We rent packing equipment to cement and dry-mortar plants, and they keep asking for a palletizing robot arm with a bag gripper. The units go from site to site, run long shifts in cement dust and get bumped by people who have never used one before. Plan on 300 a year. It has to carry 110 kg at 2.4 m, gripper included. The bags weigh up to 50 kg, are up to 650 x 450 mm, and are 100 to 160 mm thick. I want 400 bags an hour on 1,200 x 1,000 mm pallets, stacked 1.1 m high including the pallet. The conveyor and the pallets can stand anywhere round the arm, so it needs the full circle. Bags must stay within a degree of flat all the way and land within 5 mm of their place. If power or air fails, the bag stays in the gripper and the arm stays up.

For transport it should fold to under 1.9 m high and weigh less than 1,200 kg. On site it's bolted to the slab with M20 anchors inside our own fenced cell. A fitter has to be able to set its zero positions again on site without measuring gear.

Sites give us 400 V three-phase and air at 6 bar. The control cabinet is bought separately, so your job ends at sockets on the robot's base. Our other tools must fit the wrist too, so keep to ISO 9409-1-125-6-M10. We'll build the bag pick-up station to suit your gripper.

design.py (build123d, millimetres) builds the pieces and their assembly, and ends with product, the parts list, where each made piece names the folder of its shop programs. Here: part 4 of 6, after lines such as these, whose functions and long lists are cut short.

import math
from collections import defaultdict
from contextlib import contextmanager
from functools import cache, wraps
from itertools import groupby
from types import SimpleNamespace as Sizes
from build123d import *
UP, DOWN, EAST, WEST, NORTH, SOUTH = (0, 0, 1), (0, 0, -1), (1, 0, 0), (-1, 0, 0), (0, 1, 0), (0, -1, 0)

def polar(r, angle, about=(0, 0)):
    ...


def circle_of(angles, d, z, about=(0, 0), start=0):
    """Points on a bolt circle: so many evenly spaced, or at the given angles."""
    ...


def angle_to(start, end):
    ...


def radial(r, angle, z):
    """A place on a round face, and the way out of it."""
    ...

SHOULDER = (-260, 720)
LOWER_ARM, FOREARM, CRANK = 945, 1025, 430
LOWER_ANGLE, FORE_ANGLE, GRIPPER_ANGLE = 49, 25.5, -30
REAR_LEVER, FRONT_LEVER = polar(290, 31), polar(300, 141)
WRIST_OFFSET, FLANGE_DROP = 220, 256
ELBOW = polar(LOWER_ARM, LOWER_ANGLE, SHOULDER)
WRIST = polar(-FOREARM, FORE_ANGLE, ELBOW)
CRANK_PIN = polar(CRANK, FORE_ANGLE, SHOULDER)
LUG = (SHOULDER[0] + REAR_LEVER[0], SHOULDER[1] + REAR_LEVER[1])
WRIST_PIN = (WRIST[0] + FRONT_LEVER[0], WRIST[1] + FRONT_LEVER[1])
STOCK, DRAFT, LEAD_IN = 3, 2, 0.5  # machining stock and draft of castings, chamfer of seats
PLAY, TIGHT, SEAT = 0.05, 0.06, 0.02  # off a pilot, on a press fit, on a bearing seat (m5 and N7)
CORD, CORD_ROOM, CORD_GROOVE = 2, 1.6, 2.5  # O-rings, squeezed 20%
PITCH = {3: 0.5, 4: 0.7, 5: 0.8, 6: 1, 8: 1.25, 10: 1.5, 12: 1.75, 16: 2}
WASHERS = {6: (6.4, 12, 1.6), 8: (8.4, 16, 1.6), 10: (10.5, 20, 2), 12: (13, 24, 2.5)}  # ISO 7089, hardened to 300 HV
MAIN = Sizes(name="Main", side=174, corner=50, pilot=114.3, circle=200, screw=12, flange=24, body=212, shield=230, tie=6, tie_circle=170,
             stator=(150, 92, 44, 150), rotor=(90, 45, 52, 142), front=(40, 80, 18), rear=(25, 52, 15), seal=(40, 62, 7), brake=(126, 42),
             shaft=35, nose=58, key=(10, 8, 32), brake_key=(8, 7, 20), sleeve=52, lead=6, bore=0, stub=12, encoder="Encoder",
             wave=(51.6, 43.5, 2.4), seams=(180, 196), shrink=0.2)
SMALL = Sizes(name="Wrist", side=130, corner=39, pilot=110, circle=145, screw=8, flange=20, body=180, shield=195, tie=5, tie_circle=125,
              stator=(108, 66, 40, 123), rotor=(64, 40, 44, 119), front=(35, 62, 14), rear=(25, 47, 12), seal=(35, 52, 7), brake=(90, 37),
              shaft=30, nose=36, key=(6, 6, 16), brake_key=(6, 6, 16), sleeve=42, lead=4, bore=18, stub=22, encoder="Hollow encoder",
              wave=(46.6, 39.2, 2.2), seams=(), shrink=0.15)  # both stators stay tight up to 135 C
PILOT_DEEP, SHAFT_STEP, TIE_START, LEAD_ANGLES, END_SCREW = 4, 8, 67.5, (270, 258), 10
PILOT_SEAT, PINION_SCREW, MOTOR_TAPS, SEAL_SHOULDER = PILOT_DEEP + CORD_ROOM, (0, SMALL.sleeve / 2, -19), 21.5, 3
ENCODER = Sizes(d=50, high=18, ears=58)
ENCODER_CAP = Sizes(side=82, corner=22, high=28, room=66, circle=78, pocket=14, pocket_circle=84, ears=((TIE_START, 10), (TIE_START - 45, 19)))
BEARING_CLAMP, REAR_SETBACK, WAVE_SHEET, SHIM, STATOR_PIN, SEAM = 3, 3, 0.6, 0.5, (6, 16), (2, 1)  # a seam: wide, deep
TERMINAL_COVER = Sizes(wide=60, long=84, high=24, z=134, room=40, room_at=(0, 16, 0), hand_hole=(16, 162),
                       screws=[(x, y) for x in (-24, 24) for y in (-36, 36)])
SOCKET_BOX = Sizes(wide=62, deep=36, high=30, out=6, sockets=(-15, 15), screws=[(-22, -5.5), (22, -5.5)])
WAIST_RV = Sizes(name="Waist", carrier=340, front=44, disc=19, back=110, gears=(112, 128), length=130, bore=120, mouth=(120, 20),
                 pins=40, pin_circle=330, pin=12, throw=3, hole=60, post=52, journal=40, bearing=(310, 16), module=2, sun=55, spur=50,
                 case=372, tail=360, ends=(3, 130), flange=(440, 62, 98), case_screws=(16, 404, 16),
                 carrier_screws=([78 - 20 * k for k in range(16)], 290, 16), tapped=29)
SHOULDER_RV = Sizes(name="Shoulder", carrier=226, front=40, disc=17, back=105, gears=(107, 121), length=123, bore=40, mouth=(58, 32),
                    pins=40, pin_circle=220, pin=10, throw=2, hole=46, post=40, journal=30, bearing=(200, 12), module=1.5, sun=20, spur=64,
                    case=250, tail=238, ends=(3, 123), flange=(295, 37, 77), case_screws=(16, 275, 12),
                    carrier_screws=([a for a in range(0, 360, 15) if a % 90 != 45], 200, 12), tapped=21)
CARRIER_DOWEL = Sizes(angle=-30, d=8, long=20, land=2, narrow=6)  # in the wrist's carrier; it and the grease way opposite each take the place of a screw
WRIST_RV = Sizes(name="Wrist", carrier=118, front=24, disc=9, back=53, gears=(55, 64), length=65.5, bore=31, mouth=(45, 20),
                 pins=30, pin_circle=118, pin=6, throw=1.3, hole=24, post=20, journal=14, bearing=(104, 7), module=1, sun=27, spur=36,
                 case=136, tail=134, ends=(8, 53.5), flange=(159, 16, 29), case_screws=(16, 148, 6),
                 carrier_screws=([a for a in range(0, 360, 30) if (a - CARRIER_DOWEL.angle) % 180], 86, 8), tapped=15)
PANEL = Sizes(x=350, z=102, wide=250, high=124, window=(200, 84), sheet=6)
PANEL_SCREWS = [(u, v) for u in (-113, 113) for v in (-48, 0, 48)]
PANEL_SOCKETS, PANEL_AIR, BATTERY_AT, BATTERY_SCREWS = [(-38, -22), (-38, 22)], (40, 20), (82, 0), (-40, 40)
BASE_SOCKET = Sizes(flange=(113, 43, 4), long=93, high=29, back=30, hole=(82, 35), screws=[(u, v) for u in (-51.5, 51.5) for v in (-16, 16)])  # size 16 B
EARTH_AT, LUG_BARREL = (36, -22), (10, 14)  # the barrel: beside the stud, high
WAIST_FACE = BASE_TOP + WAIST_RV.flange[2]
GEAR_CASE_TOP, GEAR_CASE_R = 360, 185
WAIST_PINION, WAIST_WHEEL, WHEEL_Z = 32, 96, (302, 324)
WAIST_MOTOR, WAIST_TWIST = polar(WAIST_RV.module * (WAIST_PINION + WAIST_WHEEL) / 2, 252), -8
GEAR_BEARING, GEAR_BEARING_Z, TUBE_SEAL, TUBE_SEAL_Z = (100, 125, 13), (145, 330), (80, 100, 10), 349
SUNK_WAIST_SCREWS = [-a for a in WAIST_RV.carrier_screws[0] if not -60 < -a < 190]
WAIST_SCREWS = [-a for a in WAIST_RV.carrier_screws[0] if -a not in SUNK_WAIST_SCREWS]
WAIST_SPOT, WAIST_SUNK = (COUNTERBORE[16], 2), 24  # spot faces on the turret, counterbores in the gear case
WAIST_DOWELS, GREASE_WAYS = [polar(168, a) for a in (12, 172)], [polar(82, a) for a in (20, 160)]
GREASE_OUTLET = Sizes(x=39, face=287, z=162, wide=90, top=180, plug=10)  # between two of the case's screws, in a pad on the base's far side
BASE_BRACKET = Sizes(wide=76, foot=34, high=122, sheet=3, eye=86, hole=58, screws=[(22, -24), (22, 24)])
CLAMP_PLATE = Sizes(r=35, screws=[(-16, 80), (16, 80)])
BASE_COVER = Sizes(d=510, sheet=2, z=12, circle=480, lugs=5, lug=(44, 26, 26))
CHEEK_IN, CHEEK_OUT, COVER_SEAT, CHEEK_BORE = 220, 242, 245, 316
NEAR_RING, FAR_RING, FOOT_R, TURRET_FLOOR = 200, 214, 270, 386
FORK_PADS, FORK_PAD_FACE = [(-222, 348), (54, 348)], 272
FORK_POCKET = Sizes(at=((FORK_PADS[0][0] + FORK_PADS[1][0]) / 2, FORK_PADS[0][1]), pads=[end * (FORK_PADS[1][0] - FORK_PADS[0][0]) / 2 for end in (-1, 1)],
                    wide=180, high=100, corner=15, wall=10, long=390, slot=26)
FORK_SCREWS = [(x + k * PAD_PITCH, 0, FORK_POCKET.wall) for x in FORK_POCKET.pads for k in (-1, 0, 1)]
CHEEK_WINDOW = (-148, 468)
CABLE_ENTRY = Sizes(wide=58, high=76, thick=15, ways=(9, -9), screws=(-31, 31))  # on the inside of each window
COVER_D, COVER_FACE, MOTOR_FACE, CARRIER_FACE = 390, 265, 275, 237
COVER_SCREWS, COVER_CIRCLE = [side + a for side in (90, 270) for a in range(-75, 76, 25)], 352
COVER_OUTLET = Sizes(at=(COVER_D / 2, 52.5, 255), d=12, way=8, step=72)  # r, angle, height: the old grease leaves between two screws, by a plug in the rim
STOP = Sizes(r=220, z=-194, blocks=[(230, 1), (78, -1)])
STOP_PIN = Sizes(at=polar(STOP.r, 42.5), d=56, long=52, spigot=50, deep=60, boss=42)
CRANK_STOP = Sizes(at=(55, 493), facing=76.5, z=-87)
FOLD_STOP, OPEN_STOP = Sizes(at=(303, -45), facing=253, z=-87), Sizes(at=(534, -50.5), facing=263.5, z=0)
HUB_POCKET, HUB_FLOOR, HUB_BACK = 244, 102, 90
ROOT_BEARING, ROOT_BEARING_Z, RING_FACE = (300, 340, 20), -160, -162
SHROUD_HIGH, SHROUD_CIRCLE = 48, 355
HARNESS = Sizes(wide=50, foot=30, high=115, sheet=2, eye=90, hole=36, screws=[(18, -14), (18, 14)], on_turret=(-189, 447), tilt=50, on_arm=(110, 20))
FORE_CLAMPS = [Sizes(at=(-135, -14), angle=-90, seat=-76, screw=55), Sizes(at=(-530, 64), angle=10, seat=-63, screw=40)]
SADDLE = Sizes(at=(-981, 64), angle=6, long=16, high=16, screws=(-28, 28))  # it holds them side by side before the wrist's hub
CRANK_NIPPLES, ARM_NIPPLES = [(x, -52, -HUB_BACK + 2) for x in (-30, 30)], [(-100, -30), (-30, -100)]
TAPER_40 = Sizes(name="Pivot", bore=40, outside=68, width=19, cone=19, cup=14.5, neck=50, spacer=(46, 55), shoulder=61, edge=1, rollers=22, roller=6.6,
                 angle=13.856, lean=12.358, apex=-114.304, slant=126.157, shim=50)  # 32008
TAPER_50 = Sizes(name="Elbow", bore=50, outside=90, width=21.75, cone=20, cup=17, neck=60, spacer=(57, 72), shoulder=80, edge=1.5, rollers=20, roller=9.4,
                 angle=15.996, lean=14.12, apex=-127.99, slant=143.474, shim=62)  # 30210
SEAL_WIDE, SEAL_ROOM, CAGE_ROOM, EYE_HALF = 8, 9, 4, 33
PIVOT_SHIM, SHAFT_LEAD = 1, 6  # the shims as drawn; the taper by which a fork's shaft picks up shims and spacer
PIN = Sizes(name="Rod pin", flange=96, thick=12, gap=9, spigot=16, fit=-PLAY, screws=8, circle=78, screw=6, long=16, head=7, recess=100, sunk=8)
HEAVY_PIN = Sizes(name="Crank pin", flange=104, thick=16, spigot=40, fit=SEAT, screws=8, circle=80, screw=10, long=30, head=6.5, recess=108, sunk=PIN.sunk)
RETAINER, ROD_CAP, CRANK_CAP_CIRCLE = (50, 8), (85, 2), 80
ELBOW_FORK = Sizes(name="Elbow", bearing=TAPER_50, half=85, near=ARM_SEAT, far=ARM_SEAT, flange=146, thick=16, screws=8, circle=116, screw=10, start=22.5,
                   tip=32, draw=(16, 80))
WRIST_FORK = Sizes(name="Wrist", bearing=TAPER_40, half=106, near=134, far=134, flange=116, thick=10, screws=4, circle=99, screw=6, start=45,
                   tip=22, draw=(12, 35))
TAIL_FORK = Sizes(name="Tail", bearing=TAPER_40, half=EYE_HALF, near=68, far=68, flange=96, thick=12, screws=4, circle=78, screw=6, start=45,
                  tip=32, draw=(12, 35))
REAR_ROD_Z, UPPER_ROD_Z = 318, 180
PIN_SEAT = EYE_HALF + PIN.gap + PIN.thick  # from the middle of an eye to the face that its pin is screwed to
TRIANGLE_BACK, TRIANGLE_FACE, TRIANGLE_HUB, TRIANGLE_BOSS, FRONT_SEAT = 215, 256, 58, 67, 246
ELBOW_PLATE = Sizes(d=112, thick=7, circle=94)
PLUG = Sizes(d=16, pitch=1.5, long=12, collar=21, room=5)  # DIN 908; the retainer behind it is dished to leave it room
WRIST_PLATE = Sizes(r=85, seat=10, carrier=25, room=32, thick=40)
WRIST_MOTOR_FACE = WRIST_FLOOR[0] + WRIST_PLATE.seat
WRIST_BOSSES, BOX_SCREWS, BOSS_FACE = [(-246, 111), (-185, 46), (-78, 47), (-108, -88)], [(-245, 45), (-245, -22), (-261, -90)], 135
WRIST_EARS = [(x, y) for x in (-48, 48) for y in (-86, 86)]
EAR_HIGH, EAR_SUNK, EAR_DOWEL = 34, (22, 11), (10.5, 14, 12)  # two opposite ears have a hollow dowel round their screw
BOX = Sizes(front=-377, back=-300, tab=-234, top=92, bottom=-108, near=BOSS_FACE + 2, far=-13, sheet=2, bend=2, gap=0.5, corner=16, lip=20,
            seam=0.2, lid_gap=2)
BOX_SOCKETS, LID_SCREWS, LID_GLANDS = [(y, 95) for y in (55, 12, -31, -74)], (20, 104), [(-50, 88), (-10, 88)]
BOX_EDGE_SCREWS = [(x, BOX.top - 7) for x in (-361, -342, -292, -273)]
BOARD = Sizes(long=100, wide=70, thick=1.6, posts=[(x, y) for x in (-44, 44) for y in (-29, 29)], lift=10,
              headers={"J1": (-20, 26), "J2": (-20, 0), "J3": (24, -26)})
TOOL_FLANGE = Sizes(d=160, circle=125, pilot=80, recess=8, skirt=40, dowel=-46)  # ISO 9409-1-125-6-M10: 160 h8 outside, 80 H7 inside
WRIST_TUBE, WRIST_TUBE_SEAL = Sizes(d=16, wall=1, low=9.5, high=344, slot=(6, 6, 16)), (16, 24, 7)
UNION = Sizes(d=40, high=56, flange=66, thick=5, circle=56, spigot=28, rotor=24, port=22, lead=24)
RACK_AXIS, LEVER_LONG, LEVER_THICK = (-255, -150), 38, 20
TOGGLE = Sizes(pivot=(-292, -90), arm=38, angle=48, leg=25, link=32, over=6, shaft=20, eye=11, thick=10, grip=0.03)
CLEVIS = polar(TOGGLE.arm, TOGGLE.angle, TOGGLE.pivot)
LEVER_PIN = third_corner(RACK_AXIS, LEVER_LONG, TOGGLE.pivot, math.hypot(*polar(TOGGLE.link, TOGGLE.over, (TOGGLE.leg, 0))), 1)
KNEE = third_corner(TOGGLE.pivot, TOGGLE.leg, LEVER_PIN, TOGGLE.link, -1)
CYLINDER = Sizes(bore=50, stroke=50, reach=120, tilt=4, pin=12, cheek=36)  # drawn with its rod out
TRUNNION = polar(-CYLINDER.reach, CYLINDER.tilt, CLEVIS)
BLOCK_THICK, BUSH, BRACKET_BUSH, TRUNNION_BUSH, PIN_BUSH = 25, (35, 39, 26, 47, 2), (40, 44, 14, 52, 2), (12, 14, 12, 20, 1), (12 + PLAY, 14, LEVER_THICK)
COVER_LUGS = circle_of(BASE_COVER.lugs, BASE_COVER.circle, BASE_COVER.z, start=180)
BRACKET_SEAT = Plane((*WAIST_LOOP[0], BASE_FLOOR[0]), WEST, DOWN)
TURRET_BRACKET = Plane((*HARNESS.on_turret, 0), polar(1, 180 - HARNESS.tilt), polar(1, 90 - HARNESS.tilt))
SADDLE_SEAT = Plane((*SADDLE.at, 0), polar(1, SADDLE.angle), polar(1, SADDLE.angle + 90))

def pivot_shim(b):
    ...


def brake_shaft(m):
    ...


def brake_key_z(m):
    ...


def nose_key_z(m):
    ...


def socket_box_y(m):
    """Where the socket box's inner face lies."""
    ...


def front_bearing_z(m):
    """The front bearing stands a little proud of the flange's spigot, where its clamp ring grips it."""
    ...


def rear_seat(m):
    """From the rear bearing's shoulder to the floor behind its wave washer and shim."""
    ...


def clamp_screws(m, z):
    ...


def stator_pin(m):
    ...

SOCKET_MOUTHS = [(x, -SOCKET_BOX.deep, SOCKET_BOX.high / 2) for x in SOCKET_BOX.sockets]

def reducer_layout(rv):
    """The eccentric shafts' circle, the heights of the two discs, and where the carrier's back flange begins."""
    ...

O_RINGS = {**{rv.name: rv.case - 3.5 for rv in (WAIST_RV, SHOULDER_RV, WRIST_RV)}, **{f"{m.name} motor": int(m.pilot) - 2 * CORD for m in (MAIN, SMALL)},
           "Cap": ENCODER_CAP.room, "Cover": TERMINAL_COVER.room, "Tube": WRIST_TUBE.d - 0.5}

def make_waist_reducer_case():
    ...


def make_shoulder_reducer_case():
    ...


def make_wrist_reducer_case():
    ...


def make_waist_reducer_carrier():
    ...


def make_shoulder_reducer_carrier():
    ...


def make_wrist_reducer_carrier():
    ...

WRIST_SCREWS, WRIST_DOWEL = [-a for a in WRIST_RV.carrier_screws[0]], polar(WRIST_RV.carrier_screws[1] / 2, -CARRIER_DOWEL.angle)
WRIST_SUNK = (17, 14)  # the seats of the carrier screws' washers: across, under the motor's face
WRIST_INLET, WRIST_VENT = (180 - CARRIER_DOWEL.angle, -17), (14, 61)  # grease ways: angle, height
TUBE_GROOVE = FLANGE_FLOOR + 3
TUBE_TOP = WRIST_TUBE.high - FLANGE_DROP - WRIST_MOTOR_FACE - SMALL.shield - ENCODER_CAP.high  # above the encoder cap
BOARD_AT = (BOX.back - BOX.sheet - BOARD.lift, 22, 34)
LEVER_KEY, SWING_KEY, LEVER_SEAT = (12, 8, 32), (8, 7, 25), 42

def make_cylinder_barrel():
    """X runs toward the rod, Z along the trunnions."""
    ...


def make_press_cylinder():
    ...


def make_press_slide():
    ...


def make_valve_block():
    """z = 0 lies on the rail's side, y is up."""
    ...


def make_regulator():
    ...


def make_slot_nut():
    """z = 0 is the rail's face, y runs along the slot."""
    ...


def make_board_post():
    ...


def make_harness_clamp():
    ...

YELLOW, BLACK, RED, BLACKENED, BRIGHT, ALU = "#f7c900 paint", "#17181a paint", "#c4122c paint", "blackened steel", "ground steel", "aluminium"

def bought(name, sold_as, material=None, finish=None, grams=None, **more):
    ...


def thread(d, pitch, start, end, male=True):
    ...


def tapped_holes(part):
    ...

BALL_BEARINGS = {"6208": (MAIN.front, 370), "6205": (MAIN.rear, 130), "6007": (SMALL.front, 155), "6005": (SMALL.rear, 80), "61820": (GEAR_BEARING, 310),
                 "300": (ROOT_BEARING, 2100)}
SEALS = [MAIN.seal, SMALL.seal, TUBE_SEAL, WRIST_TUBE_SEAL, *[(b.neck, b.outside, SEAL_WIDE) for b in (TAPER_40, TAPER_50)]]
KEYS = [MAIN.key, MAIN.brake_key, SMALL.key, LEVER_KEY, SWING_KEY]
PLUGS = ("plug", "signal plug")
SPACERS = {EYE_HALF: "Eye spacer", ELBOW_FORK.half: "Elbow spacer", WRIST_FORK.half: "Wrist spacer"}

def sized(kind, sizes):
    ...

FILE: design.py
def list_bought_pieces():
    for m, rating, holds, (stator_g, rotor_g, brake_g, disc_g) in ((MAIN, "30 N m stall, 100 N m peak, 3000 rpm, 400 V 5.5 kW", 50, (9500, 3200, 2750, 390)),
                                                                   (SMALL, "12 N m stall, 36 N m peak, 3000 rpm, 400 V 2.5 kW", 8, (4100, 1150, 1200, 180))):
        motor = f"frameless servo motor {m.stator[0]} x {m.rotor[3] - m.rotor[2]} with thermal protector, {rating}"
        holding = f"spring-applied brake {holds} N m, 24 V 30 W"
        bought(f"{m.name} stator", motor, "electrical steel and copper", "copper", stator_g)
        bought(f"{m.name} rotor", motor, "steel and magnets", "steel", rotor_g)
        bought(f"{m.name} brake", holding, "steel", "zinc steel", brake_g)
        bought(f"{m.name} brake disc", holding, "steel", "steel", disc_g)
        for name, grams in ((m.encoder, 90), (f"{m.encoder} disc", 20)):
            bought(name, f"absolute encoder with a {m.stub} mm clamp hub, 20 bit, battery-backed, 5 V 0.2 A", "aluminium", "dark grey plastic", grams)
    for m, number, newtons, grams in ((MAIN, 6205, 100, 2.85), (SMALL, 6005, 90, 2.35)):
        bought(f"{m.name} wave washer", f"wave spring washer for bearing {number}, {m.wave[0]} x {m.wave[1]} x {WAVE_SHEET}, {newtons} N", "spring steel",
               "bright steel", grams, flexible=True)  # free, they stand 4.8 and 3.9 high
        bought(f"{m.name} shim", sized("shim ring DIN 988", (m.rear[1] - 10, m.rear[1], SHIM)), "steel", "steel", 3)
        bought(f"{m.name} lead sleeve", f"rubber lead sleeve for an 8 mm lead in a 10 mm hole, {-socket_box_y(m) - ENCODER_CAP.side / 2:g} mm collar", "rubber NBR",
               "black rubber", 2)
    for rv, rating, case, carrier, grams in (
            (WAIST_RV, "hollow, size 320C, 3136 N m", make_waist_reducer_case(), make_waist_reducer_carrier(), (29000, 30000, 1800, 1800, 5800)),
            (SHOULDER_RV, "size 380N, 3724 N m", make_shoulder_reducer_case(), make_shoulder_reducer_carrier(), (14000, 17500, 1100, 1500, 2900)),
            (WRIST_RV, "size 42N, 412 N m", make_wrist_reducer_case(), make_wrist_reducer_carrier(), (1900, 2300, 140, 220, 580))):
        unit = f"cycloidal reducer, {rating}, {rv.pins * rv.spur / rv.sun:.1f} to 1"
        for part, weight, holes in zip(("reducer case", "reducer carrier", "reducer bearing", "eccentric shaft", "cycloid disc"), grams,
                                       (tapped_holes(case), tapped_holes(carrier), [], [], [])):
            bought(f"{rv.name} {part}", unit, "hardened alloy steel", BLACKENED if part == "reducer case" else BRIGHT, weight, threads=holes)
    for place, d in O_RINGS.items():
        bought(f"{place} O-ring", f"ORING {d:g}x{CORD}", "rubber NBR")
    bought("Carrier O-ring", "O-ring, 250 inside, 2 mm cord, 70 Shore A", "rubber NBR", "black rubber", 3)
    for name, (sizes, grams) in BALL_BEARINGS.items():
        unit = sized("thin-section radial ball bearing" if sizes is ROOT_BEARING else f"ball bearing {name},", sizes)
        unit += ", sealed on both sides and greased for life" * (sizes is not GEAR_BEARING)
        bought(f"Bearing {name} inner ring", unit, "bearing steel 100Cr6", BRIGHT, round(0.35 * grams))
        bought(f"Bearing {name} outer ring", unit, "bearing steel 100Cr6", BRIGHT, round(0.65 * grams))
    for b, number, cup, cone in ((TAPER_40, 32008, 89, 181), (TAPER_50, 30210, 178, 362)):
        unit = f"taper roller bearing {number}, {b.bore} x {b.outside} x {b.width}"
        bought(f"{b.name} bearing cup", unit, "bearing steel 100Cr6", BRIGHT, cup)
        bought(f"{b.name} bearing cone", unit, "bearing steel 100Cr6", BRIGHT, cone)
        bought(f"{b.name} bearing shim", sized("shim ring DIN 988", pivot_shim(b)), "steel", "steel", b.shim // 8)
    for sizes in SEALS:
        bought(sized("Seal", sizes), sized("shaft seal, form A,", sizes), "rubber NBR", "black rubber", sizes[1] // 3)
    for sizes in KEYS:
        bought(sized("Key", sizes), sized("parallel key DIN 6885 A", sizes), "steel C45", "steel", round(math.prod(sizes) * 0.0073))
    bought("Socket box", "sealed motor socket box with its gasket and two differently keyed M23 sockets, power 630 V 30 A and signal", "zinc", RED, 220,
           threads=[thread(23, 1, (x, y - 1, z), (x, y - 10, z)) for x, y, z in SOCKET_MOUTHS])
    for shape in ("Straight", "Angled"):
        for name, use in zip(PLUGS, ("power, 630 V 30 A", "signals, 150 V 7 A")):
            bought(f"{shape} {name}", f"{shape.lower()} M23 circular plug, keyed for {use}", "zinc", "black plastic", 110,
                   threads=[thread(23, 1, (0, 0, 1), (0, 0, 10), False)])
    bought("Base socket", "rectangular panel socket size 16 B with modular insert and strain-relief frame, keyed, 690 V 40 A", ALU, "dark grey paint", 260)
    for name, unit, finish, grams in (("Tool socket", "M16 circular panel socket, keyed, 60 V 4 A", "white plastic", 25),
                                      ("Air bulkhead", "M16 bulkhead push-in fitting for 8 mm tube", "nickel", 35)):
        bought(name, unit, "brass", finish, grams, threads=[thread(16, 1.5, (0, 0, 0), (0, 0, -14))])
    bought("Panel nut M16", "panel nut M16x1.5", "brass", "nickel", 8, threads=[thread(16, 1.5, (0, 0, 0), (0, 0, 5), False)])
    bought("Board post", "hexagon standoff M3 x 10", "brass", "nickel", 2, threads=tapped_holes(make_board_post()))
    bought("Earth lug", "earth ring lug M6, angled, with toothed lock washer", "copper", "nickel", 4)
    bought("Battery box", "encoder battery box with four AA cells and a 0.25 A fuse, 6 V", "ABS", "black plastic", 160)
    bought("Cable gland", "GLAND M16")
    bought("Clinch nut", "CLINCH M4")
    bought("Harness grommet", "slit four-way rubber grommet for a 36 mm hole", "rubber", "black rubber", 12)
    bought("Waist grommet", "slit ten-way rubber grommet for a 58 mm hole", "rubber", "black rubber", 28)
    bought("Cable entry", "split cable entry frame with strain-relief grommets for a 12 and an 8 mm cable", "PA6", "black plastic", 55)
    bought("Harness clamp", "hinged rubber-lined cable clamp, 28 to 32 mm, with M6 nut", "steel", "zinc steel", 50, threads=tapped_holes(make_harness_clamp()))
    bought("Saddle clamp", "split rubber-lined cable clamp for four cables of 8 to 10 mm", "PA6", "black plastic", 14)
    bought("Lid seal", "self-adhesive EPDM sponge cord 3 x 3", "foam", "black rubber", 1)
    union = "sealed rotary union for 8 mm air tube, 10 bar, with a twelve-way slip ring, 24 V 2 A, 250 rpm"
    bought("Union case", union, ALU, BLACK, 190)
    bought("Union rotor", union, "steel", "steel", 110)
    bought("Clevis pin", "headed clevis pin 12 x 44 with circlip groove", "steel", "zinc steel", 45)
    bought("Circlip", "shaft circlip DIN 471 12 x 1, groove 11.5 x 1.1", "spring steel", BLACKENED, 0.6, flexible=True)
    bought("Large washer", "large washer ISO7093 M6, 18 x 1.6", "steel", "zinc steel", 3)
    bought("Buffer", "polyurethane buffer pad 48 x 44 x 12, 95 Shore A", "rubber", "black rubber", 30)
    bought("Grease nipple", "grease nipple DIN 71412 A M8", "steel", "zinc steel", 6, threads=[thread(8, PITCH[8], (0, 0, 0), (0, 0, -6))])
    bought("Screw plug", "screw plug DIN908 M16x1.5, steel, hexagon socket 8", "steel", BLACKENED, 22,
           threads=[thread(PLUG.d, PLUG.pitch, (0, 0, 0), (0, 0, -PLUG.long))])
    for name, d, grams in (("Outlet plug", PLUG.d, 13), ("Cover outlet plug", COVER_OUTLET.d, 7)):
        bought(name, f"taper screw plug DIN906 M{d}x1.5, steel, hexagon socket {d // 2}", "steel", BLACKENED, grams,
               threads=[thread(d, PLUG.pitch, (0, 0, 0), (0, 0, -GREASE_OUTLET.plug))])
    for size in WASHERS:
        bought(f"Washer M{size}", f"ISO7089 M{size}", "hardened steel 300 HV", BLACKENED if size > 6 else "zinc steel")
    bought("Hollow dowel", "hardened dowel sleeve 14 x 12 for an M10 screw", "steel", BRIGHT, 6)
    bought("Sunk screw", "ISO10642 M10x25", finish=BLACKENED)
    bought("Set screw", "ISO4026 M6x10")
    bought("Short set screw", "ISO4026 M6x6")
    bought("Dowel 12x40", "ISO2338 12x40")
    bought("Dowel 10x24", "ISO2338 10x24")
    bought("Dowel 8x20", "hardened dowel pin 8 m6 x 20 with a diamond head e7, ground steel", "steel", BRIGHT, 8)
    bought("Toggle pin", "hardened dowel pin 12 m6 x 40, steel, ISO 8734", "steel", BRIGHT, 35)
    bought("Dowel 6x16", "ISO2338 6x16")
    rack = "round air cylinder 50 x 50 with trunnions, clevis, two reed switches and a spring-set end lock that holds 1300 N extended, 1178 N at 6 bar"
    press = "guided air cylinder 25 x 100 with rods 40 longer and push-in fittings, 295 N at 6 bar"
    bought("Cylinder barrel", rack, ALU, "stainless steel", 900, threads=tapped_holes(make_cylinder_barrel()))
    bought("Cylinder rod", rack, "steel", "chrome", 750)
    bought("Press cylinder", press, ALU, ALU, 950, threads=tapped_holes(make_press_cylinder()))
    bought("Press slide", press, "steel", "chrome", 650, threads=tapped_holes(make_press_slide()))
    bought("Valve block", "valve terminal with two 5/2 solenoid valves, 24 V 3 W each, and five switch inputs", ALU, "#d8d0b8 paint", 450,
           threads=tapped_holes(make_valve_block()))
    bought("Junction box", "sealed junction box with terminals and cable grips, 24 V", "ABS", "#d8d0b8 plastic", 90)
    bought("Regulator", "air regulator with inlet check valve and pressure switch, 10 bar, 24 V", ALU, "#d8d0b8 paint", 480,
           threads=tapped_holes(make_regulator()))
    bought("Silencer", "exhaust silencer", "PP", "#c8321a plastic", 8, threads=[thread(10, PITCH[10], (0, 0, 0), (0, 0, -7))])
    bought("Gauge", "back-entry pressure gauge 44, 10 bar", "ABS", "black plastic", 60, threads=[thread(10, PITCH[10], (0, 0, 0), (0, 0, -8))])
    bought("Air elbow", "push-in elbow with flow control for 8 mm tube", "brass", "dark grey plastic", 35,
           threads=[thread(10, PITCH[10], (0, 0, 0), (0, 0, -7))])
    bought("Rail cap", "end cap for 30 x 60 profile", "PA6", "black plastic", 7)
    bought("Slot nut", "slot nut, slot 8, M6", "steel", "zinc steel", 8, threads=tapped_holes(make_slot_nut()))
    for name, (d, outside, long, *flange), grams in (("Shaft bush", BUSH, 50), ("Bracket bush", BRACKET_BUSH, 35), ("Trunnion bush", TRUNNION_BUSH, 5),
                                                     ("Pin bush", PIN_BUSH, 6)):
        bought(name, "flanged " * bool(flange) + f"plain bush {d:.0f} x {outside} x {long}", "sintered bronze", "bronze", grams)
    bought("Cable tie", "cable tie 4.8 x 200, nylon, 220 N", "PA6", "white plastic", 1, flexible=True)


# ======== Putting it together ========
PLACES, BODIES = defaultdict(list), defaultdict(list)
JOINS, JOINTS, LOOPS, COUPLES, DRIVES, STOPS, CABLES, ORDER = [], [], [], [], [], [], [], []
BENCHES = [ORDER]
WORLD, FLIP = Location(), Rot(180, 0, 0)
# Keys, dowels, bushes, seals, clinch nuts and the root bearing's inner ring are drawn at their fitted size: their tolerances give the press
UNFOLDED = {"shoulder": 60}


def side(about=(0, 0), angle=0, z=0):
    """The frame of a link that lies in the plane of the arm."""
    return Location(Plane.XZ) * Pos(*about, z) * Rot(0, 0, angle)


def facing(frame, at, way, x=None):
    return frame * Location(Plane(at, x_dir=x, z_dir=way))


def point(frame, at=(0, 0, 0)):
    return [round(v, 4) for v in (frame * Pos(*at)).position]


def heading(frame, way=UP):
    return [round(v, 8) for v in (frame * Pos(*way)).position - frame.position]


TURRET, LOWER, FORE, HAND = side(), side(SHOULDER, LOWER_ANGLE), side(ELBOW, FORE_ANGLE), side(WRIST)
PANEL_FACE = facing(WORLD, (PANEL.x, 0, PANEL.z), EAST, NORTH)
MOTORS = {"waist": Pos(*WAIST_MOTOR, GEAR_CASE_TOP) * Rot(0, 0, 180 + WAIST_TWIST), "shoulder": side(SHOULDER, z=MOTOR_FACE),
          "crank": side(SHOULDER, z=-MOTOR_FACE) * Rot(0, 180, 0),
          "flange": Pos(WRIST[0] - WRIST_OFFSET, 0, WRIST[1] + WRIST_MOTOR_FACE) * Rot(0, 0, 180)}
GRIPPER = Pos(WRIST[0] - WRIST_OFFSET, 0, WRIST[1] - FLANGE_DROP) * Rot(0, 0, GRIPPER_ANGLE)
HALVES = {"near": GRIPPER, "far": GRIPPER * Rot(0, 0, 180)}
BOARD_FACE = facing(HAND, BOARD_AT, WEST, NORTH)


def across(frame, x, y, z):
    """The frame of a gripper piece that stands across the racks."""
    return facing(frame, (x, y, z), EAST, NORTH)


def copy(name, place, body):
    PLACES[name].append(place)
    BODIES[body].append(f"{name}-{len(PLACES[name])}")
    return BODIES[body][-1]


def fit(copies, frame, way=UP, travel=80):
    steps = BENCHES[-1]
    steps.append({"put": copies, "from": heading(frame, way), "travel": travel} if steps else {"put": copies})


def sidestep(frame, move):
    """What was put last comes in by that move first."""
    step = BENCHES[-1][-1]
    travel = step.pop("travel")
    step["path"] = [[v * travel for v in step.pop("from")], heading(frame, move)]


def put(name, place, body, way=UP, travel=80, on=None, join="press"):
    """One copy, which comes in from that way of its own frame and may be joined to another."""
    new = copy(name, place, body)
    fit([new], place, way, travel)
    if on:
        JOINS.append([new, on, join])
    return new


@contextmanager
def bench(name, frame, way=UP, travel=150):
    """What is put inside is built aside, and then comes in as one."""
    BENCHES.append([])
    yield
    ORDER.append({"group": name, "steps": BENCHES.pop()})
    fit(["@" + name], frame, way, travel)


def screws(size, long, frame, points, way, body, aside=None):
    """Class 12.9, set with threadlocker and tightened by torque: to 40% of the full one where the head bears on bare aluminium."""
    name = f"Screw M{size}x{long}"
    bought(name, f"ISO4762 M{size}x{long}", finish=BLACKENED)
    fit([copy(name, facing(frame, at, way), body) for at in points], frame, way, long + 5)
    if aside:
        sidestep(frame, aside)


def screws_on_washers(size, long, frame, points, way, body):
    """Hardened washers keep the full preload under 230 MPa on aluminium."""
    fit([copy(f"Washer M{size}", facing(frame, at, way), body) for at in points], frame, way, 20)
    screws(size, long, frame, [Vector(at) + Vector(way) * WASHERS[size][2] for at in points], way, body)


def hinge(name, on, moves, frame, way=UP, **more):
    JOINTS.append({"name": name, "type": "hinge", "on": on, "moves": moves, "at": point(frame), "axis": heading(frame, way), **more})


def slide(name, on, moves, frame, way, ends, pair, newtons, **more):
    """An air cylinder, which stops in its own end caps."""
    JOINTS.append({"name": name, "type": "slide", "on": on, "moves": moves, "at": point(frame), "axis": heading(frame, way), "range": ends, **more})
    STOPS.extend({"joint": name, "at": end, "between": pair} for end in ends)
    DRIVES.append({"joint": name, "by": pair, "rated": newtons, "peak": newtons, "speed": 300})


def ball_bearing(sizes, place, housing, fixed, turning, way=UP):
    """Pressed into its housing, or sliding in its seat if none is named; gives the inner ring."""
    name = next(name for name, (listed, _) in BALL_BEARINGS.items() if listed == sizes)
    rings = [copy(f"Bearing {name} outer ring", place, fixed), copy(f"Bearing {name} inner ring", place, turning)]
    fit(rings, place, way, 50)
    if housing:
        JOINS.append([rings[0], housing, "press"])
    return rings[1]


def bearing_ring(b, ring, face, half, body, housing=None):
    return put(f"{b.name} bearing {ring}", face * Pos(0, 0, half - SEAL_ROOM - b.width), body, UP, 40, housing)


def hub_seal(b, face, half, body, housing):
    put(sized("Seal", (b.neck, b.outside, SEAL_WIDE)), face * Pos(0, 0, half - LEAD_IN) * FLIP, body, DOWN, 20, housing)


def load_hub(b, frame, half, housing, outer, inner):
    """Both cups go into the warmed hub, back to back, and then the far cone and its seal; gives that cone."""
    for face in (frame, frame * FLIP):
        bearing_ring(b, "cup", face, half, outer, housing)
    cone = bearing_ring(b, "cone", frame * FLIP, half, inner)
    hub_seal(b, frame * FLIP, half, outer, housing)
    return [cone]


def set_preload(b, frame, half, inner):
    """The gap between the seated cones is gauged, and the shims are picked in steps of 0.05 for up to 0.05 of preload.
    Spacer and shims go in through the near cup, and then its cone; gives that cone."""
    put(SPACERS[half], frame * Pos(0, 0, -PIVOT_SHIM / 2), inner, UP, 2 * half)
    put(f"{b.name} bearing shim", frame * Pos(0, 0, half - SEAL_ROOM - b.cone - PIVOT_SHIM), inner, UP, 40)
    return [bearing_ring(b, "cone", frame, half, inner)]


def fork_hub(fork, frame, housing, outer, inner):
    """A hub that runs in a fork is set and sealed on the bench; gives the cones."""
    cones = load_hub(fork.bearing, frame, fork.half, housing, outer, inner) + set_preload(fork.bearing, frame, fork.half, inner)
    hub_seal(fork.bearing, frame, fork.half, outer, housing)
    return cones


def pressed(shaft, rings):
    JOINS.extend([ring, shaft, "press"] for ring in rings)


def put_key(key, d, z, frame, body, shaft):
    put(sized("Key", key), frame * Pos(d / 2 - 0.6 * key[1], 0, z), body, EAST, 12, shaft)


def retain(frame, body, dish=0):
    put("Dished retainer" if dish else "Retainer", frame, body, UP, 20)
    put("Sunk screw", frame * Pos(0, 0, RETAINER[1] - dish), body, UP, 30)


def rod_pin(frame, body, p=PIN, on=None):
    pin = put(p.name, frame, body, UP, p.spigot + 14, on)
    screws(p.screw, p.long, frame, circle_of(p.screws, p.circle, p.thick - p.head), UP, body)
    return pin


def clamp_eye(frame, pin, body, dish=0):
    """An eye is set once it is on its pin."""
    pressed(pin, set_preload(TAPER_40, frame, EYE_HALF, body))
    retain(frame * Pos(0, 0, EYE_HALF - SEAL_ROOM), body, dish)


def close_eye(frame, pin, pin_body, link, link_body):
    clamp_eye(frame, pin, pin_body)
    put("Rod cap", frame * Pos(0, 0, EYE_HALF), link_body, UP, 15, link)


def close_fork(fork, frame, body, cones):
    """The sleeve goes in first, and backs the far cone while the shaft is pressed through."""
    long = 25 if fork.screw == 10 else 16
    put(f"{fork.name} sleeve", frame, body, DOWN, 100)
    pressed(put(f"{fork.name} shaft", frame, body, UP, 2 * fork.near), cones)
    screws(fork.screw, long, frame, circle_of(fork.screws, fork.circle, fork.near + fork.thick - fork.screw, start=fork.start), UP, body)
    screws(*fork.draw, frame, [(0, 0, fork.draw[0] - fork.far - fork.thick)], DOWN, body)


def reducer(rv, axis, frame, turn, sense, fixed, output):
    """A reducer whose case stands turned by so many degrees, and turns that way (sense 1) or back with its axis.
    Gives the eccentric shaft that the input meshes with, and the angle of the input's first tooth as the motor sees it."""
    circle, discs, hold = reducer_layout(rv)
    swing = turn * rv.pins % 360
    case = copy(f"{rv.name} reducer case", frame * Rot(0, 0, turn), output)
    parts, shafts = [case, copy(f"{rv.name} reducer carrier", frame, fixed)], []
    parts += [copy(f"{rv.name} reducer bearing", place, output) for place in (frame * Pos(0, 0, rv.front) * FLIP, frame * Pos(0, 0, hold))]
    for k, at in enumerate(circle_of(3, circle, 0), 1):
        body = f"{axis} eccentric {k}"
        shafts.append(copy(f"{rv.name} eccentric shaft", frame * Pos(*at) * Rot(0, 0, swing), body))
        hinge(body, fixed, body, frame * Pos(*at))
    for k, z in enumerate(discs):
        body, place = f"{axis} disc {k + 1}", frame * Pos(*polar(rv.throw, swing + 180 * k), z)
        parts.append(copy(f"{rv.name} cycloid disc", place * Rot(0, 0, 180 * k), body))
        hinge(body, f"{axis} eccentric 1", body, place * Pos(circle / 2, 0, 0))
        COUPLES.append({"follows": body, "drive": axis, "ratio": -sense * rv.pins, "between": [parts[-1], parts[1] if output == "base" else case],
                        "unit": True})
    COUPLES.extend({"follows": f"{axis} eccentric {k}", "drive": body, "ratio": -1, "between": [shaft, parts[-1]], "unit": True}
                   for k, shaft in enumerate(shafts, 1))
    fit(parts + shafts, frame)
    put(f"{rv.name} O-ring", frame * Pos(0, 0, rv.flange[2] + 5.5), output)
    return shafts[0], (rv.spur * (swing - 180) - 180) / rv.sun


def servo_motor(m, axis, body, turn, pinion, rated, peak, speed):
    """Builds the motor of an axis on the bench, with its pinion, and screws it on; gives the pinion."""
    frame, spin = MOTORS[axis], f"{axis} rotor"
    turning, under = frame * Rot(0, 0, turn), Pos(0, 0, m.body - PILOT_DEEP)
    ties = (30, 25) if m is MAIN else (25, 20)
    put(f"{m.name} motor O-ring", frame * Pos(0, 0, CORD_ROOM / 2 - PILOT_SEAT), body, UP, 250)
    with bench(f"{axis} motor", frame, UP, 330):
        flange = put(f"{m.name} motor flange", frame, body)
        rings = [ball_bearing(m.front, frame * Pos(0, 0, front_bearing_z(m)), flange, body, spin)]
        clamp = frame * Pos(0, 0, front_bearing_z(m) + m.front[2])
        put(f"{m.name} bearing clamp", clamp, body)
        screws(4, 12, clamp, clamp_screws(m, BEARING_CLAMP), UP, body)
        with bench(spin, frame):  # a tube through the seal's empty seat backs the inner ring while the shaft is pressed in
            shaft = put(f"{m.name} motor shaft", turning, spin)
            magnets = put(f"{m.name} rotor", turning, spin, DOWN, 200, shaft, "glue")
            put_key(m.brake_key, brake_shaft(m), brake_key_z(m), turning, spin, shaft)
        put(sized("Seal", m.seal), frame * Pos(0, 0, m.seal[2] - PILOT_DEEP) * FLIP, body, UP, 20, flange)
        with bench(f"{axis} stator", frame, UP, 240):
            housing = put(f"{m.name} motor housing", frame, body)
            winding = put(f"{m.name} stator", frame, body, DOWN, 150, housing)  # into the housing at 180 C
            put("Dowel 6x16", facing(frame, stator_pin(m), NORTH), body, DOWN, 25, housing)  # it clocks the stator
        screws(m.tie, ties[0], frame, circle_of(4, m.tie_circle, m.tie + 1, start=TIE_START), DOWN, body)
        with bench(f"{axis} end shield", frame, UP, 100):
            shoulder, floor = rear_seat(m)
            put(f"{m.name} end shield", frame, body)
            put(f"{m.name} shim", frame * Pos(0, 0, floor - SHIM), body, DOWN, 30)
            put(f"{m.name} wave washer", frame * Pos(0, 0, shoulder + m.rear[2]), body, DOWN, 30)
            rings.append(ball_bearing(m.rear, frame * Pos(0, 0, shoulder), None, body, spin, DOWN))
            fit([copy(f"{m.name} brake", frame * under, body), copy(f"{m.name} brake disc", turning * under, spin)], frame, DOWN)
            screws(5, m.brake[1] + 8, frame * under, circle_of(3, m.brake[0] - 12, -m.brake[1], start=90), DOWN, body)
        screws(m.tie, ties[1], frame, circle_of(4, m.tie_circle, m.shield - m.tie - 1, start=TIE_START), UP, body)
        top = frame * Pos(0, 0, m.shield)
        hub = copy(f"{m.encoder} disc", top, spin)
        fit([copy(m.encoder, top, body), hub], top)
        JOINS.append([hub, shaft, "clamp"])
        pressed(shaft, rings)
        screws(3, 8, top, circle_of(2, ENCODER.ears, 2), UP, body)
        put("Cap O-ring", top * Pos(0, 0, CORD_ROOM / 2), body)
        cap = put(f"{m.encoder} cap", top, body)
        put(f"{m.name} lead sleeve", facing(top, (0, -ENCODER_CAP.side / 2, ENCODER.high / 2), SOUTH), body, UP, 15, cap)
        for start, ear in ENCODER_CAP.ears:
            screws(3, ear + 6, top, circle_of(4, ENCODER_CAP.circle, ear, start=start), UP, body)
        box = top * Pos(0, socket_box_y(m), 0)
        put("Socket box", box, body)
        screws(4, 30, box, [(*at, SOCKET_BOX.high - 7) for at in SOCKET_BOX.screws], UP, body)
        put_key(m.key, m.shaft, nose_key_z(m), turning, spin, shaft)
        if m.bore:
            put(sized("Seal", WRIST_TUBE_SEAL), frame * Pos(0, 0, WRIST_TUBE_SEAL[2] - m.nose) * FLIP, spin, UP, 20, shaft)
        else:
            cover = facing(frame, (0, -m.side / 2, TERMINAL_COVER.z), SOUTH, EAST)
            put("Cover O-ring", cover * Pos(*TERMINAL_COVER.room_at[:2], CORD_ROOM / 2), body, UP, 20)
            put("Terminal cover", cover, body, UP, 20)
            screws(4, 25, cover, [(*at, TERMINAL_COVER.high - 6) for at in TERMINAL_COVER.screws], UP, body)
        gear = put(pinion, turning, spin, DOWN)
        if axis == "waist":
            retain(turning * Pos(0, 0, -m.nose - 1) * FLIP, spin)
        elif m.bore:
            put("Short set screw", facing(turning, PINION_SCREW, NORTH), spin, UP, 15)
        else:
            screws(END_SCREW, 120, turning, [(0, 0, CARRIER_FACE - MOTOR_FACE - SHOULDER_RV.gears[1] - 1)], DOWN, spin)
    screws_on_washers(m.screw, 45 if m is MAIN else 40, frame, circle_of(4, m.circle, m.flange, start=45), UP, body)
    for at, name in zip(SOCKET_MOUTHS, PLUGS):
        put(("Angled " if axis in ("waist", "flange") else "Straight ") + name, facing(box, at, SOUTH, EAST), body, UP, 15)
    hinge(spin, body, spin, frame)
    DRIVES.append({"joint": axis, "by": [winding, magnets], "rated": rated, "peak": peak, "speed": speed, "brake": True})
    return gear


def mesh(follows, drive, ratio, *between):
    COUPLES.append({"follows": follows, "drive": drive, "ratio": ratio, "between": list(between)})


def panel_fitting(name, frame, sheet, body):
    put(name, frame, body, UP, 20)
    put("Panel nut M16", frame * Pos(0, 0, -sheet) * FLIP, body, UP, 20)


def harness_bracket(frame, body):
    bracket = put("Harness bracket", frame, body, UP, 30)
    screws(6, 10, frame, [(*at, HARNESS.sheet) for at in HARNESS.screws], UP, body)
    put("Harness grommet", facing(frame, (0, 0, HARNESS.eye), EAST, DOWN), body, UP, 15, bracket, "snap")


def put_buffer(frame, stop, body, casting):
    put("Buffer", facing(frame, (*stop.at, stop.z), (*polar(1, stop.facing), 0), UP), body, UP, 15, casting, "glue")


def cable_entry(end):
    return facing(TURRET, (*CHEEK_WINDOW, end * CHEEK_IN), (0, 0, -end), (-end, 0, 0))


def assemble_base():
    """Its underside is fitted out on a stand, before it is set down; gives the base."""
    seat = BRACKET_SEAT.location
    with bench("base", WORLD):
        base = put("Base", WORLD, "base")
        bracket = put("Base bracket", seat, "base", UP, 140)
        screws(6, 10, seat, [(*at, BASE_BRACKET.sheet) for at in BASE_BRACKET.screws], UP, "base")
        put("Waist grommet", facing(seat, (0, 0, BASE_BRACKET.eye), EAST, SOUTH), "base", UP, 15, bracket, "snap")
        put("Base cover", Pos(0, 0, BASE_COVER.z - BASE_COVER.sheet), "base", DOWN, 30)
        screws(6, 10, Pos(0, 0, -BASE_COVER.sheet), COVER_LUGS, DOWN, "base")
    return base


def assemble_waist():
    rv = WAIST_RV
    base = assemble_base()
    hinge("waist", "base", "turret", Pos(0, 0, WAIST_FACE - rv.front), range=[-185, 185])  # more than a turn; the hard stop that every unit needs is still to be designed
    put("Outlet plug", facing(WORLD, (GREASE_OUTLET.x, GREASE_OUTLET.face, GREASE_OUTLET.z), NORTH), "base", UP, 20)  # it is out while grease is pumped in from above
    tube = put("Cable tube", WORLD, "base", UP, 80, base)
    put("Tube liner", WORLD, "base", UP, 250, tube)
    rings = [ball_bearing(GEAR_BEARING, Pos(0, 0, GEAR_BEARING_Z[0]), base, "base", "centre gear")]
    with bench("waist reducer", WORLD, UP, 220):
        spur, turn = reducer(rv, "waist", Pos(0, 0, WAIST_FACE) * FLIP, 0, 1, "turret", "base")
    screws(16, 60, WORLD, circle_of(*rv.case_screws[:2], WAIST_FACE - rv.flange[1]), UP, "base")
    wheel = put("Centre gear", Rot(0, 0, turn), "centre gear", UP, 230)
    hinge("centre gear", "turret", "centre gear", Pos(0, 0, GEAR_BEARING_Z[1]))
    mesh("centre gear", "waist eccentric 1", rv.spur / rv.sun, wheel, spur)
    rings.append(ball_bearing(GEAR_BEARING, Pos(0, 0, GEAR_BEARING_Z[1]), None, "turret", "centre gear"))
    with bench("gear case", WORLD):
        case = put("Gear case", WORLD, "turret")
        put("Carrier O-ring", Pos(0, 0, WAIST_FACE + CORD_ROOM / 2), "turret", DOWN, 20)  # grease keeps it in its groove
        put(sized("Seal", TUBE_SEAL), Pos(0, 0, TUBE_SEAL_Z + TUBE_SEAL[2]) * FLIP, "turret", DOWN, 20, case)
        for at in WAIST_DOWELS:
            put("Dowel 12x40", Pos(*at, GEAR_CASE_TOP - 22), "turret", UP, 30, case)
        for at in GREASE_WAYS:
            put("Grease nipple", Pos(*at, GEAR_CASE_TOP), "turret", UP, 15)
    pressed(wheel, rings)
    screws(16, 70, WORLD, circle_of(SUNK_WAIST_SCREWS, rv.carrier_screws[1], GEAR_CASE_TOP - WAIST_SUNK), UP, "turret")
    clamp = Pos(0, 0, GEAR_CASE_TOP + BASE_BRACKET.sheet)
    with bench("waist clamp", WORLD, UP, 30):
        holder = put("Clamp plate", Pos(0, 0, GEAR_CASE_TOP), "turret")
        put("Waist grommet", clamp, "turret", UP, 15, holder, "snap")
    screws(6, 16, clamp, [(*at, 0) for at in CLAMP_PLATE.screws], UP, "turret")
    turret = put("Turret", TURRET, "turret", NORTH, 120)
    for end in (1, -1):
        between = (0, 250, 170)  # down between the cheeks
        put("Cable entry", cable_entry(end), "turret", UP, 30)
        sidestep(cable_entry(end), between)
        screws(5, 25, cable_entry(end), [(0, y, CABLE_ENTRY.thick) for y in CABLE_ENTRY.screws], UP, "turret", between)
    screws(16, 120, WORLD, circle_of(WAIST_SCREWS, rv.carrier_screws[1], TURRET_FLOOR - WAIST_SPOT[1]), UP, "turret")
    for stop in [CRANK_STOP] + [Sizes(at=polar(STOP.r, angle, SHOULDER), facing=angle - 90 * face, z=STOP.z) for angle, face in STOP.blocks]:
        put_buffer(TURRET, stop, "turret", turret)
    harness_bracket(TURRET * TURRET_BRACKET.location, "turret")
    for end in (1, -1):
        pocket = facing(TURRET, (*FORK_POCKET.at, end * FORK_PAD_FACE), (0, 0, end), EAST)
        put("Fork pocket", pocket, "turret")
        screws_on_washers(12, 30, pocket, FORK_SCREWS, UP, "turret")
    toward = math.degrees(math.atan2(WAIST_MOTOR[1], WAIST_MOTOR[0]))
    pinion = servo_motor(MAIN, "waist", "turret", toward - WAIST_TWIST + (180 - WAIST_WHEEL * (turn - toward)) / WAIST_PINION, "Waist pinion", 2600, 7800, 145)
    mesh("waist rotor", "centre gear", -WAIST_WHEEL / WAIST_PINION, pinion, wheel)
    outside = PANEL_FACE * Pos(0, 0, PANEL.sheet)
    with bench("connector plate", PANEL_FACE):
        put("Connector plate", PANEL_FACE, "base")
        for at, turned_by in zip(PANEL_SOCKETS, (180, 0)):
            put("Base socket", outside * Pos(*at) * Rot(0, 0, turned_by), "base")
            screws(4, 10, outside * Pos(*at), [(u, v, BASE_SOCKET.flange[2]) for u, v in BASE_SOCKET.screws], UP, "base")
        panel_fitting("Air bulkhead", outside * Pos(*PANEL_AIR), PANEL.sheet, "base")
        put("Earth lug", facing(PANEL_FACE, (*EARTH_AT, 0), DOWN, EAST), "base", UP, 20)
        screws(6, 8, PANEL_FACE, [(*EARTH_AT, -2)], DOWN, "base")
        put("Battery box", outside * Pos(*BATTERY_AT), "base")
        screws(4, 10, outside * Pos(*BATTERY_AT), [(0, y, 4) for y in BATTERY_SCREWS], UP, "base")
    screws(6, 16, outside, [(*at, 0) for at in PANEL_SCREWS], UP, "base")


def assemble_shoulder():
    """Gives the crank's pin."""
    rv, crank_frame = SHOULDER_RV, side(SHOULDER, FORE_ANGLE)
    # the controller also keeps the angle between the arms from 23.5 to 155 degrees, which two ranges can't say
    hinge("shoulder", "turret", "lower arm", side(SHOULDER, z=CARRIER_FACE - rv.front), range=[0, 125])
    hinge("crank", "turret", "crank", side(SHOULDER, z=rv.front - CARRIER_FACE), range=[-20 - FORE_ANGLE, 120 - FORE_ANGLE],
          after={"shoulder": 120 - FORE_ANGLE})
    with bench("lower arm", TURRET, (*polar(1, sum(angle for angle, _ in STOP.blocks) / 2), 0), 1300):  # in between the stop blocks
        with bench("crank", WORLD):
            crank = put("Crank", crank_frame, "crank")
            pin = rod_pin(crank_frame * Pos(CRANK, 0, -PIN_SEAT), "crank", HEAVY_PIN, crank)
            for at in CRANK_NIPPLES:
                put("Grease nipple", crank_frame * Pos(*at), "crank", UP, 15)
        with bench("arm casting", LOWER, DOWN, 32):
            arm = put("Lower arm", LOWER, "lower arm")
            harness_bracket(facing(LOWER, (*HARNESS.on_arm, HUB_BACK), DOWN, WEST), "lower arm")
            for stop in (FOLD_STOP, OPEN_STOP):
                put_buffer(LOWER, stop, "lower arm", arm)
            for at in ARM_NIPPLES:
                put("Grease nipple", LOWER * Pos(*at, HUB_BACK) * FLIP, "lower arm", UP, 15)
        sidestep(LOWER, (200, 400, 0))
        pressed(crank, [ball_bearing(ROOT_BEARING, LOWER * Pos(0, 0, ROOT_BEARING_Z), None, "lower arm", "crank", DOWN)])
        shroud = LOWER * Pos(0, 0, RING_FACE) * FLIP
        put("Bearing shroud", shroud, "lower arm")
        put("Stop pin", LOWER * Pos(*STOP_PIN.at, RING_FACE) * FLIP, "lower arm", on=arm)
        screws(5, 40, shroud, circle_of(8, SHROUD_CIRCLE, SHROUD_HIGH - 18), UP, "lower arm")
    for axis, link, turn, sense, speed in (("shoulder", "lower arm", -LOWER_ANGLE, -1, 130), ("crank", "crank", FORE_ANGLE, 1, 140)):
        cheek = MOTORS[axis] * Pos(0, 0, -MOTOR_FACE)
        frame = cheek * Pos(0, 0, CARRIER_FACE) * FLIP
        with bench(f"{axis} reducer", cheek):
            spur, tooth = reducer(rv, axis, frame, turn, sense, "turret", link)
        screws(12, 60, frame * Rot(0, 0, turn), circle_of(*rv.case_screws[:2], rv.flange[1]), DOWN, link)
        put("Main motor O-ring", cheek * Pos(0, 0, CARRIER_FACE + CORD_ROOM / 2), "turret")
        put("Shoulder cover", cheek, "turret")  # the play of its pilot lets the root bearing line up the reducers before the screws are tightened
        put("Cover outlet plug", facing(cheek, *radial(*COVER_OUTLET.at)), "turret", UP, 15)  # it is out while grease is pumped through the reducer
        screws(12, 35, cheek, circle_of(COVER_SCREWS, COVER_CIRCLE, COVER_FACE - 8), UP, "turret")
        screws(12, 40, cheek, circle_of(*rv.carrier_screws[:2], MOTOR_FACE - 13), UP, "turret")
        pinion = servo_motor(MAIN, axis, "turret", tooth, "Shoulder pinion", 3250, 9300, speed)
        mesh(f"{axis} rotor", f"{axis} eccentric 1", rv.spur / rv.sun, pinion, spur)
    return pin

def assemble_wrist():
    rv, plate = WRIST_RV, MOTORS["flange"]
    frame = plate * Pos(0, 0, -WRIST_PLATE.carrier) * FLIP
    turn = 180 - GRIPPER_ANGLE - TOOL_FLANGE.dowel
    put("Wrist housing", HAND, "wrist")
    pin = rod_pin(HAND * Pos(*FRONT_LEVER, UPPER_ROD_Z - PIN_SEAT), "wrist")
    hinge("flange", "wrist", "gripper", frame * Pos(0, 0, rv.front), DOWN, range=[-360 - GRIPPER_ANGLE, 360 - GRIPPER_ANGLE], after=UNFOLDED)
    with bench("wrist reducer", plate, DOWN, 290):
        spur, tooth = reducer(rv, "flange", frame, turn, -1, "wrist", "gripper")
        with bench("tool flange", frame, UP, WRIST_TUBE.high):
            flange = put("Tool flange", frame * Rot(0, 0, turn), "gripper")
            put("Tube O-ring", frame * Pos(0, 0, TUBE_GROOVE + CORD_GROOVE / 2), "gripper", DOWN)
            put("Wrist tube", GRIPPER, "gripper", UP, 50, flange)
        screws(6, 25, frame * Rot(0, 0, turn), circle_of(*rv.case_screws[:2], rv.flange[1]), DOWN, "gripper")
        with bench("wrist plate", plate, UP, WRIST_TUBE.high):
            seat = put("Wrist plate", plate, "wrist")
            for ear in WRIST_EARS[1:3]:
                put("Hollow dowel", plate * Pos(*ear, -WRIST_PLATE.seat - EAR_DOWEL[2] / 2), "wrist", UP, 15, seat)
            put("Dowel 8x20", plate * Pos(*WRIST_DOWEL, -WRIST_PLATE.carrier - CARRIER_DOWEL.long / 2) * Rot(0, 0, -CARRIER_DOWEL.angle), "wrist", DOWN, 30, seat)
            put("Wrist motor O-ring", plate * Pos(0, 0, CORD_ROOM / 2 - WRIST_PLATE.carrier), "wrist", DOWN, 30)  # the same ring as under the motor
        screws_on_washers(8, 25, plate, circle_of(WRIST_SCREWS, rv.carrier_screws[1], -WRIST_SUNK[1]), UP, "wrist")  # dry, they hold 1900 N m
        put("Grease nipple", facing(plate, *radial(WRIST_PLATE.r, *WRIST_INLET)), "wrist", UP, 15)
        put("Dowel 10x24", GRIPPER * Pos(TOOL_FLANGE.circle / 2, 0, -10), "gripper", DOWN, 30, flange)
        put("Set screw", facing(frame * Rot(0, 0, turn), *radial(TOOL_FLANGE.d / 2, *WRIST_VENT)), "gripper", UP, 15)  # the grease vent's plug
    screws_on_washers(10, 50, plate, [(*ear, EAR_SUNK[1] - WRIST_PLATE.thick) for ear in WRIST_EARS], DOWN, "wrist")
    pinion = servo_motor(SMALL, "flange", "wrist", tooth, "Wrist pinion", 360, 1000, 420)
    cap = plate * Pos(0, 0, SMALL.shield + ENCODER_CAP.high)
    fit([copy("Union case", cap, "wrist"), copy("Union rotor", GRIPPER * Pos(0, 0, WRIST_TUBE.high - TUBE_TOP), "gripper")], cap, UP, 30)
    screws(4, 12, cap, circle_of(4, UNION.circle, UNION.thick, start=45), UP, "wrist")
    mesh("flange rotor", "flange eccentric 1", rv.spur / rv.sun, pinion, spur)
    with bench("wrist box", HAND, WEST, 100):
        box = put("Wrist box", HAND, "wrist")
        screws(3, 4, HAND, [(*at, BOX.near) for at in BOX_EDGE_SCREWS], UP, "wrist")  # they close spare fixing holes
        for z in (BOX.far + BOX.sheet, BOX.near - BOX.sheet - 1.5 * BOX.lid_gap):
            put("Lid seal", HAND * Pos(0, 0, z), "wrist", EAST, 90, box, "glue")
        for y, z in BOX_SOCKETS:
            panel_fitting("Tool socket", facing(HAND, (BOX.front, y, z), WEST), BOX.sheet, "wrist")
        with bench("box lid", HAND, EAST, 120):
            lid = put("Box lid", HAND, "wrist")
            for y, way in ((BOX.top - 2 * BOX.sheet, SOUTH), (BOX.bottom + 2 * BOX.sheet, NORTH)):
                for z in LID_SCREWS:
                    put("Clinch nut", facing(HAND, (BOX.back - 12, y, z), way), "wrist", UP, 10, lid)
            for at in LID_GLANDS:
                panel_fitting("Cable gland", facing(HAND, (BOX.back, *at), EAST), BOX.sheet, "wrist")
            for at in BOARD.posts:
                put("Board post", BOARD_FACE * Pos(*at, -BOARD.lift), "wrist", UP, 20)
            screws(3, 6, BOARD_FACE, [(*at, -BOARD.lift - BOX.sheet) for at in BOARD.posts], DOWN, "wrist")
            put("Tool board", BOARD_FACE, "wrist")
            screws(3, 6, BOARD_FACE, [(*at, BOARD.thick) for at in BOARD.posts], UP, "wrist")
        for y, way in ((BOX.top, NORTH), (BOX.bottom, SOUTH)):
            screws(4, 8, HAND, [(BOX.back - 12, y, z) for z in LID_SCREWS], way, "wrist")
    screws(8, 16, HAND, [(*at, BOX.near) for at in BOX_SCREWS], UP, "wrist")
    return pin


def assemble_linkage(crank_pin):
    b = TAPER_40
    # drive rod and forearm
    drive = side(CRANK_PIN, LOWER_ANGLE)
    with bench("drive rod", drive, UP, 60):
        link = put("Drive rod", drive, "drive rod")
        pressed(crank_pin, load_hub(b, drive, EYE_HALF, link, "drive rod", "crank"))
        tail = fork_hub(TAIL_FORK, drive * Pos(LOWER_ARM, 0), link, "drive rod", "forearm")
    sidestep(drive, (0, -200, 0))
    clamp_eye(drive, crank_pin, "crank")
    put("Crank cap", drive * Pos(0, 0, EYE_HALF), "drive rod", UP, 15)
    screws(4, 12, drive, circle_of(8, CRANK_CAP_CIRCLE, EYE_HALF + 3), UP, "drive rod")
    with bench("forearm", FORE, NORTH, 300):
        arm = put("Forearm", FORE, "forearm")
        for clamp, (way, travel, move) in zip(FORE_CLAMPS, ((UP, 5, (0, -90, 0)), ((*polar(1, 18), 0), 80, (0, 0, 120)))):  # by the cable way and a window
            put("Harness clamp", FORE * Pos(*clamp.at) * Rot(0, 0, clamp.angle), "forearm", way, travel)
            sidestep(FORE, move)
            screws(6, clamp.screw, FORE, [(*clamp.at, clamp.seat)], DOWN, "forearm")
        put("Saddle clamp", FORE * SADDLE_SEAT.location, "forearm", UP, 20)
        screws(6, 30, FORE * SADDLE_SEAT.location, [(0, y, SADDLE.high) for y in SADDLE.screws], UP, "forearm")
        elbow = fork_hub(ELBOW_FORK, FORE, arm, "forearm", "lower arm")
        wrist = fork_hub(WRIST_FORK, HAND, arm, "forearm", "wrist")
    close_fork(ELBOW_FORK, LOWER * Pos(LOWER_ARM, 0), "lower arm", elbow)
    close_fork(TAIL_FORK, FORE * Pos(CRANK, 0), "forearm", tail)
    # the passive hinges have no range of their own, and swing only as far as their loops take them
    hinge("elbow", "lower arm", "forearm", FORE)
    hinge("crank pin", "crank", "drive rod", drive)
    LOOPS.append({"between": ["drive rod", "forearm"], "at": point(FORE, (CRANK, 0, 0)), "axis": heading(FORE)})
    # wrist, upper rod and triangle
    with bench("wrist", HAND, WEST, 200):
        wrist_pin = assemble_wrist()
    close_fork(WRIST_FORK, HAND, "wrist", wrist)
    upper, corner = side(WRIST_PIN, FORE_ANGLE, UPPER_ROD_Z), side(ELBOW)
    far_eye, hub_eye = upper * Pos(FOREARM, 0) * FLIP, corner * Pos(0, 0, TRIANGLE_BACK + EYE_HALF)
    with bench("upper rod", upper):
        link = put("Upper rod", upper, "upper rod")
        pressed(wrist_pin, load_hub(b, upper, EYE_HALF, link, "upper rod", "wrist"))
        front = load_hub(b, far_eye, EYE_HALF, link, "upper rod", "triangle")
    close_eye(upper, wrist_pin, "wrist", link, "upper rod")
    with bench("triangle", corner):
        triangle = put("Triangle", corner, "triangle")
        pressed("Elbow shaft-1", load_hub(b, hub_eye, EYE_HALF, triangle, "triangle", "lower arm"))
        rear_pin = rod_pin(corner * Pos(*REAR_LEVER, REAR_ROD_Z - PIN_SEAT), "triangle")
    clamp_eye(hub_eye, "Elbow shaft-1", "lower arm", PLUG.room)
    plate = hub_eye * Pos(0, 0, EYE_HALF)
    put("Elbow plate", plate, "triangle")
    screws(6, 16, plate, circle_of(4, ELBOW_PLATE.circle, ELBOW_PLATE.thick - 4), UP, "triangle")
    put("Screw plug", plate * Pos(0, 0, ELBOW_PLATE.thick), "triangle")
    seat = corner * Pos(*FRONT_LEVER, FRONT_SEAT)
    front_pin = put("Through pin", seat, "triangle", UP, 120)
    pressed(front_pin, front)
    screws(PIN.screw, PIN.long, seat, circle_of(PIN.screws, PIN.circle, PIN.thick - PIN.head), UP, "triangle")
    close_eye(far_eye, front_pin, "triangle", link, "upper rod")
    # rear rod
    rear = side(LUG, LOWER_ANGLE, REAR_ROD_Z)
    eyes = ((rear, rod_pin(side(LUG, z=REAR_ROD_Z - PIN_SEAT), "turret"), "turret"), (rear * Pos(LOWER_ARM, 0), rear_pin, "triangle"))
    with bench("rear rod", rear):
        link = put("Rear rod", rear, "rear rod")
        for eye, pin, body in eyes:
            pressed(pin, load_hub(b, eye, EYE_HALF, link, "rear rod", body))
    for eye, pin, body in eyes:
        close_eye(eye, pin, body, link, "rear rod")
    hinge("triangle pivot", "lower arm", "triangle", hub_eye)
    hinge("lug pin", "turret", "rear rod", rear)
    hinge("wrist pivot", "forearm", "wrist", HAND)
    hinge("front pin", "triangle", "upper rod", far_eye, DOWN)
    LOOPS.append({"between": ["rear rod", "triangle"], "at": point(eyes[1][0]), "axis": heading(rear)})
    LOOPS.append({"between": ["upper rod", "wrist"], "at": point(upper), "axis": heading(upper)})


def cylinder_frame(half):
    return across(half, 0, *TRUNNION) * Rot(0, 0, CYLINDER.tilt)


def assemble_toggle(name, half):
    """The rack's shaft with its lever, the bell crank, and the links between them."""
    rack, crank, links = f"{name} rack", f"{name} bell crank", f"{name} links"
    axis, pivot, flank = across(half, 0, *RACK_AXIS), across(half, 0, *TOGGLE.pivot), -LEVER_THICK / 2
    shaft = put("Rack shaft", axis, rack)
    put_key(LEVER_KEY, LEVER_SEAT, 0, axis, rack, shaft)
    lever = put("Lever", axis * Pos(0, 0, flank), rack, UP, 220, shaft)
    put("Pin bush", across(half, flank, *LEVER_PIN), rack, UP, 30, lever)
    with bench(crank, pivot, NORTH):
        bell = put("Bell crank", pivot * Pos(0, 0, flank), crank)
        put("Toggle shaft", pivot, crank, UP, 80, bell)
        for at in (CLEVIS, KNEE):
            put("Pin bush", across(half, flank, *at), crank, UP, 30, bell)
    plates = [put("Toggle link", across(half, x, *KNEE) * Rot(0, 0, angle_to(KNEE, LEVER_PIN)), links, way, 30)
              for x, way in ((flank - PLAY - TOGGLE.thick, DOWN), (PLAY - flank, UP))]
    for at in (KNEE, LEVER_PIN):
        pressed(put("Toggle pin", across(half, flank - TOGGLE.thick, *at), links, DOWN, 50), plates)
    hinge(crank, "gripper", crank, pivot)
    hinge(f"{name} knee", crank, links, across(half, 0, *KNEE))
    LOOPS.append({"between": [links, rack], "at": point(half, (0, *LEVER_PIN)), "axis": heading(axis)})
    return shaft
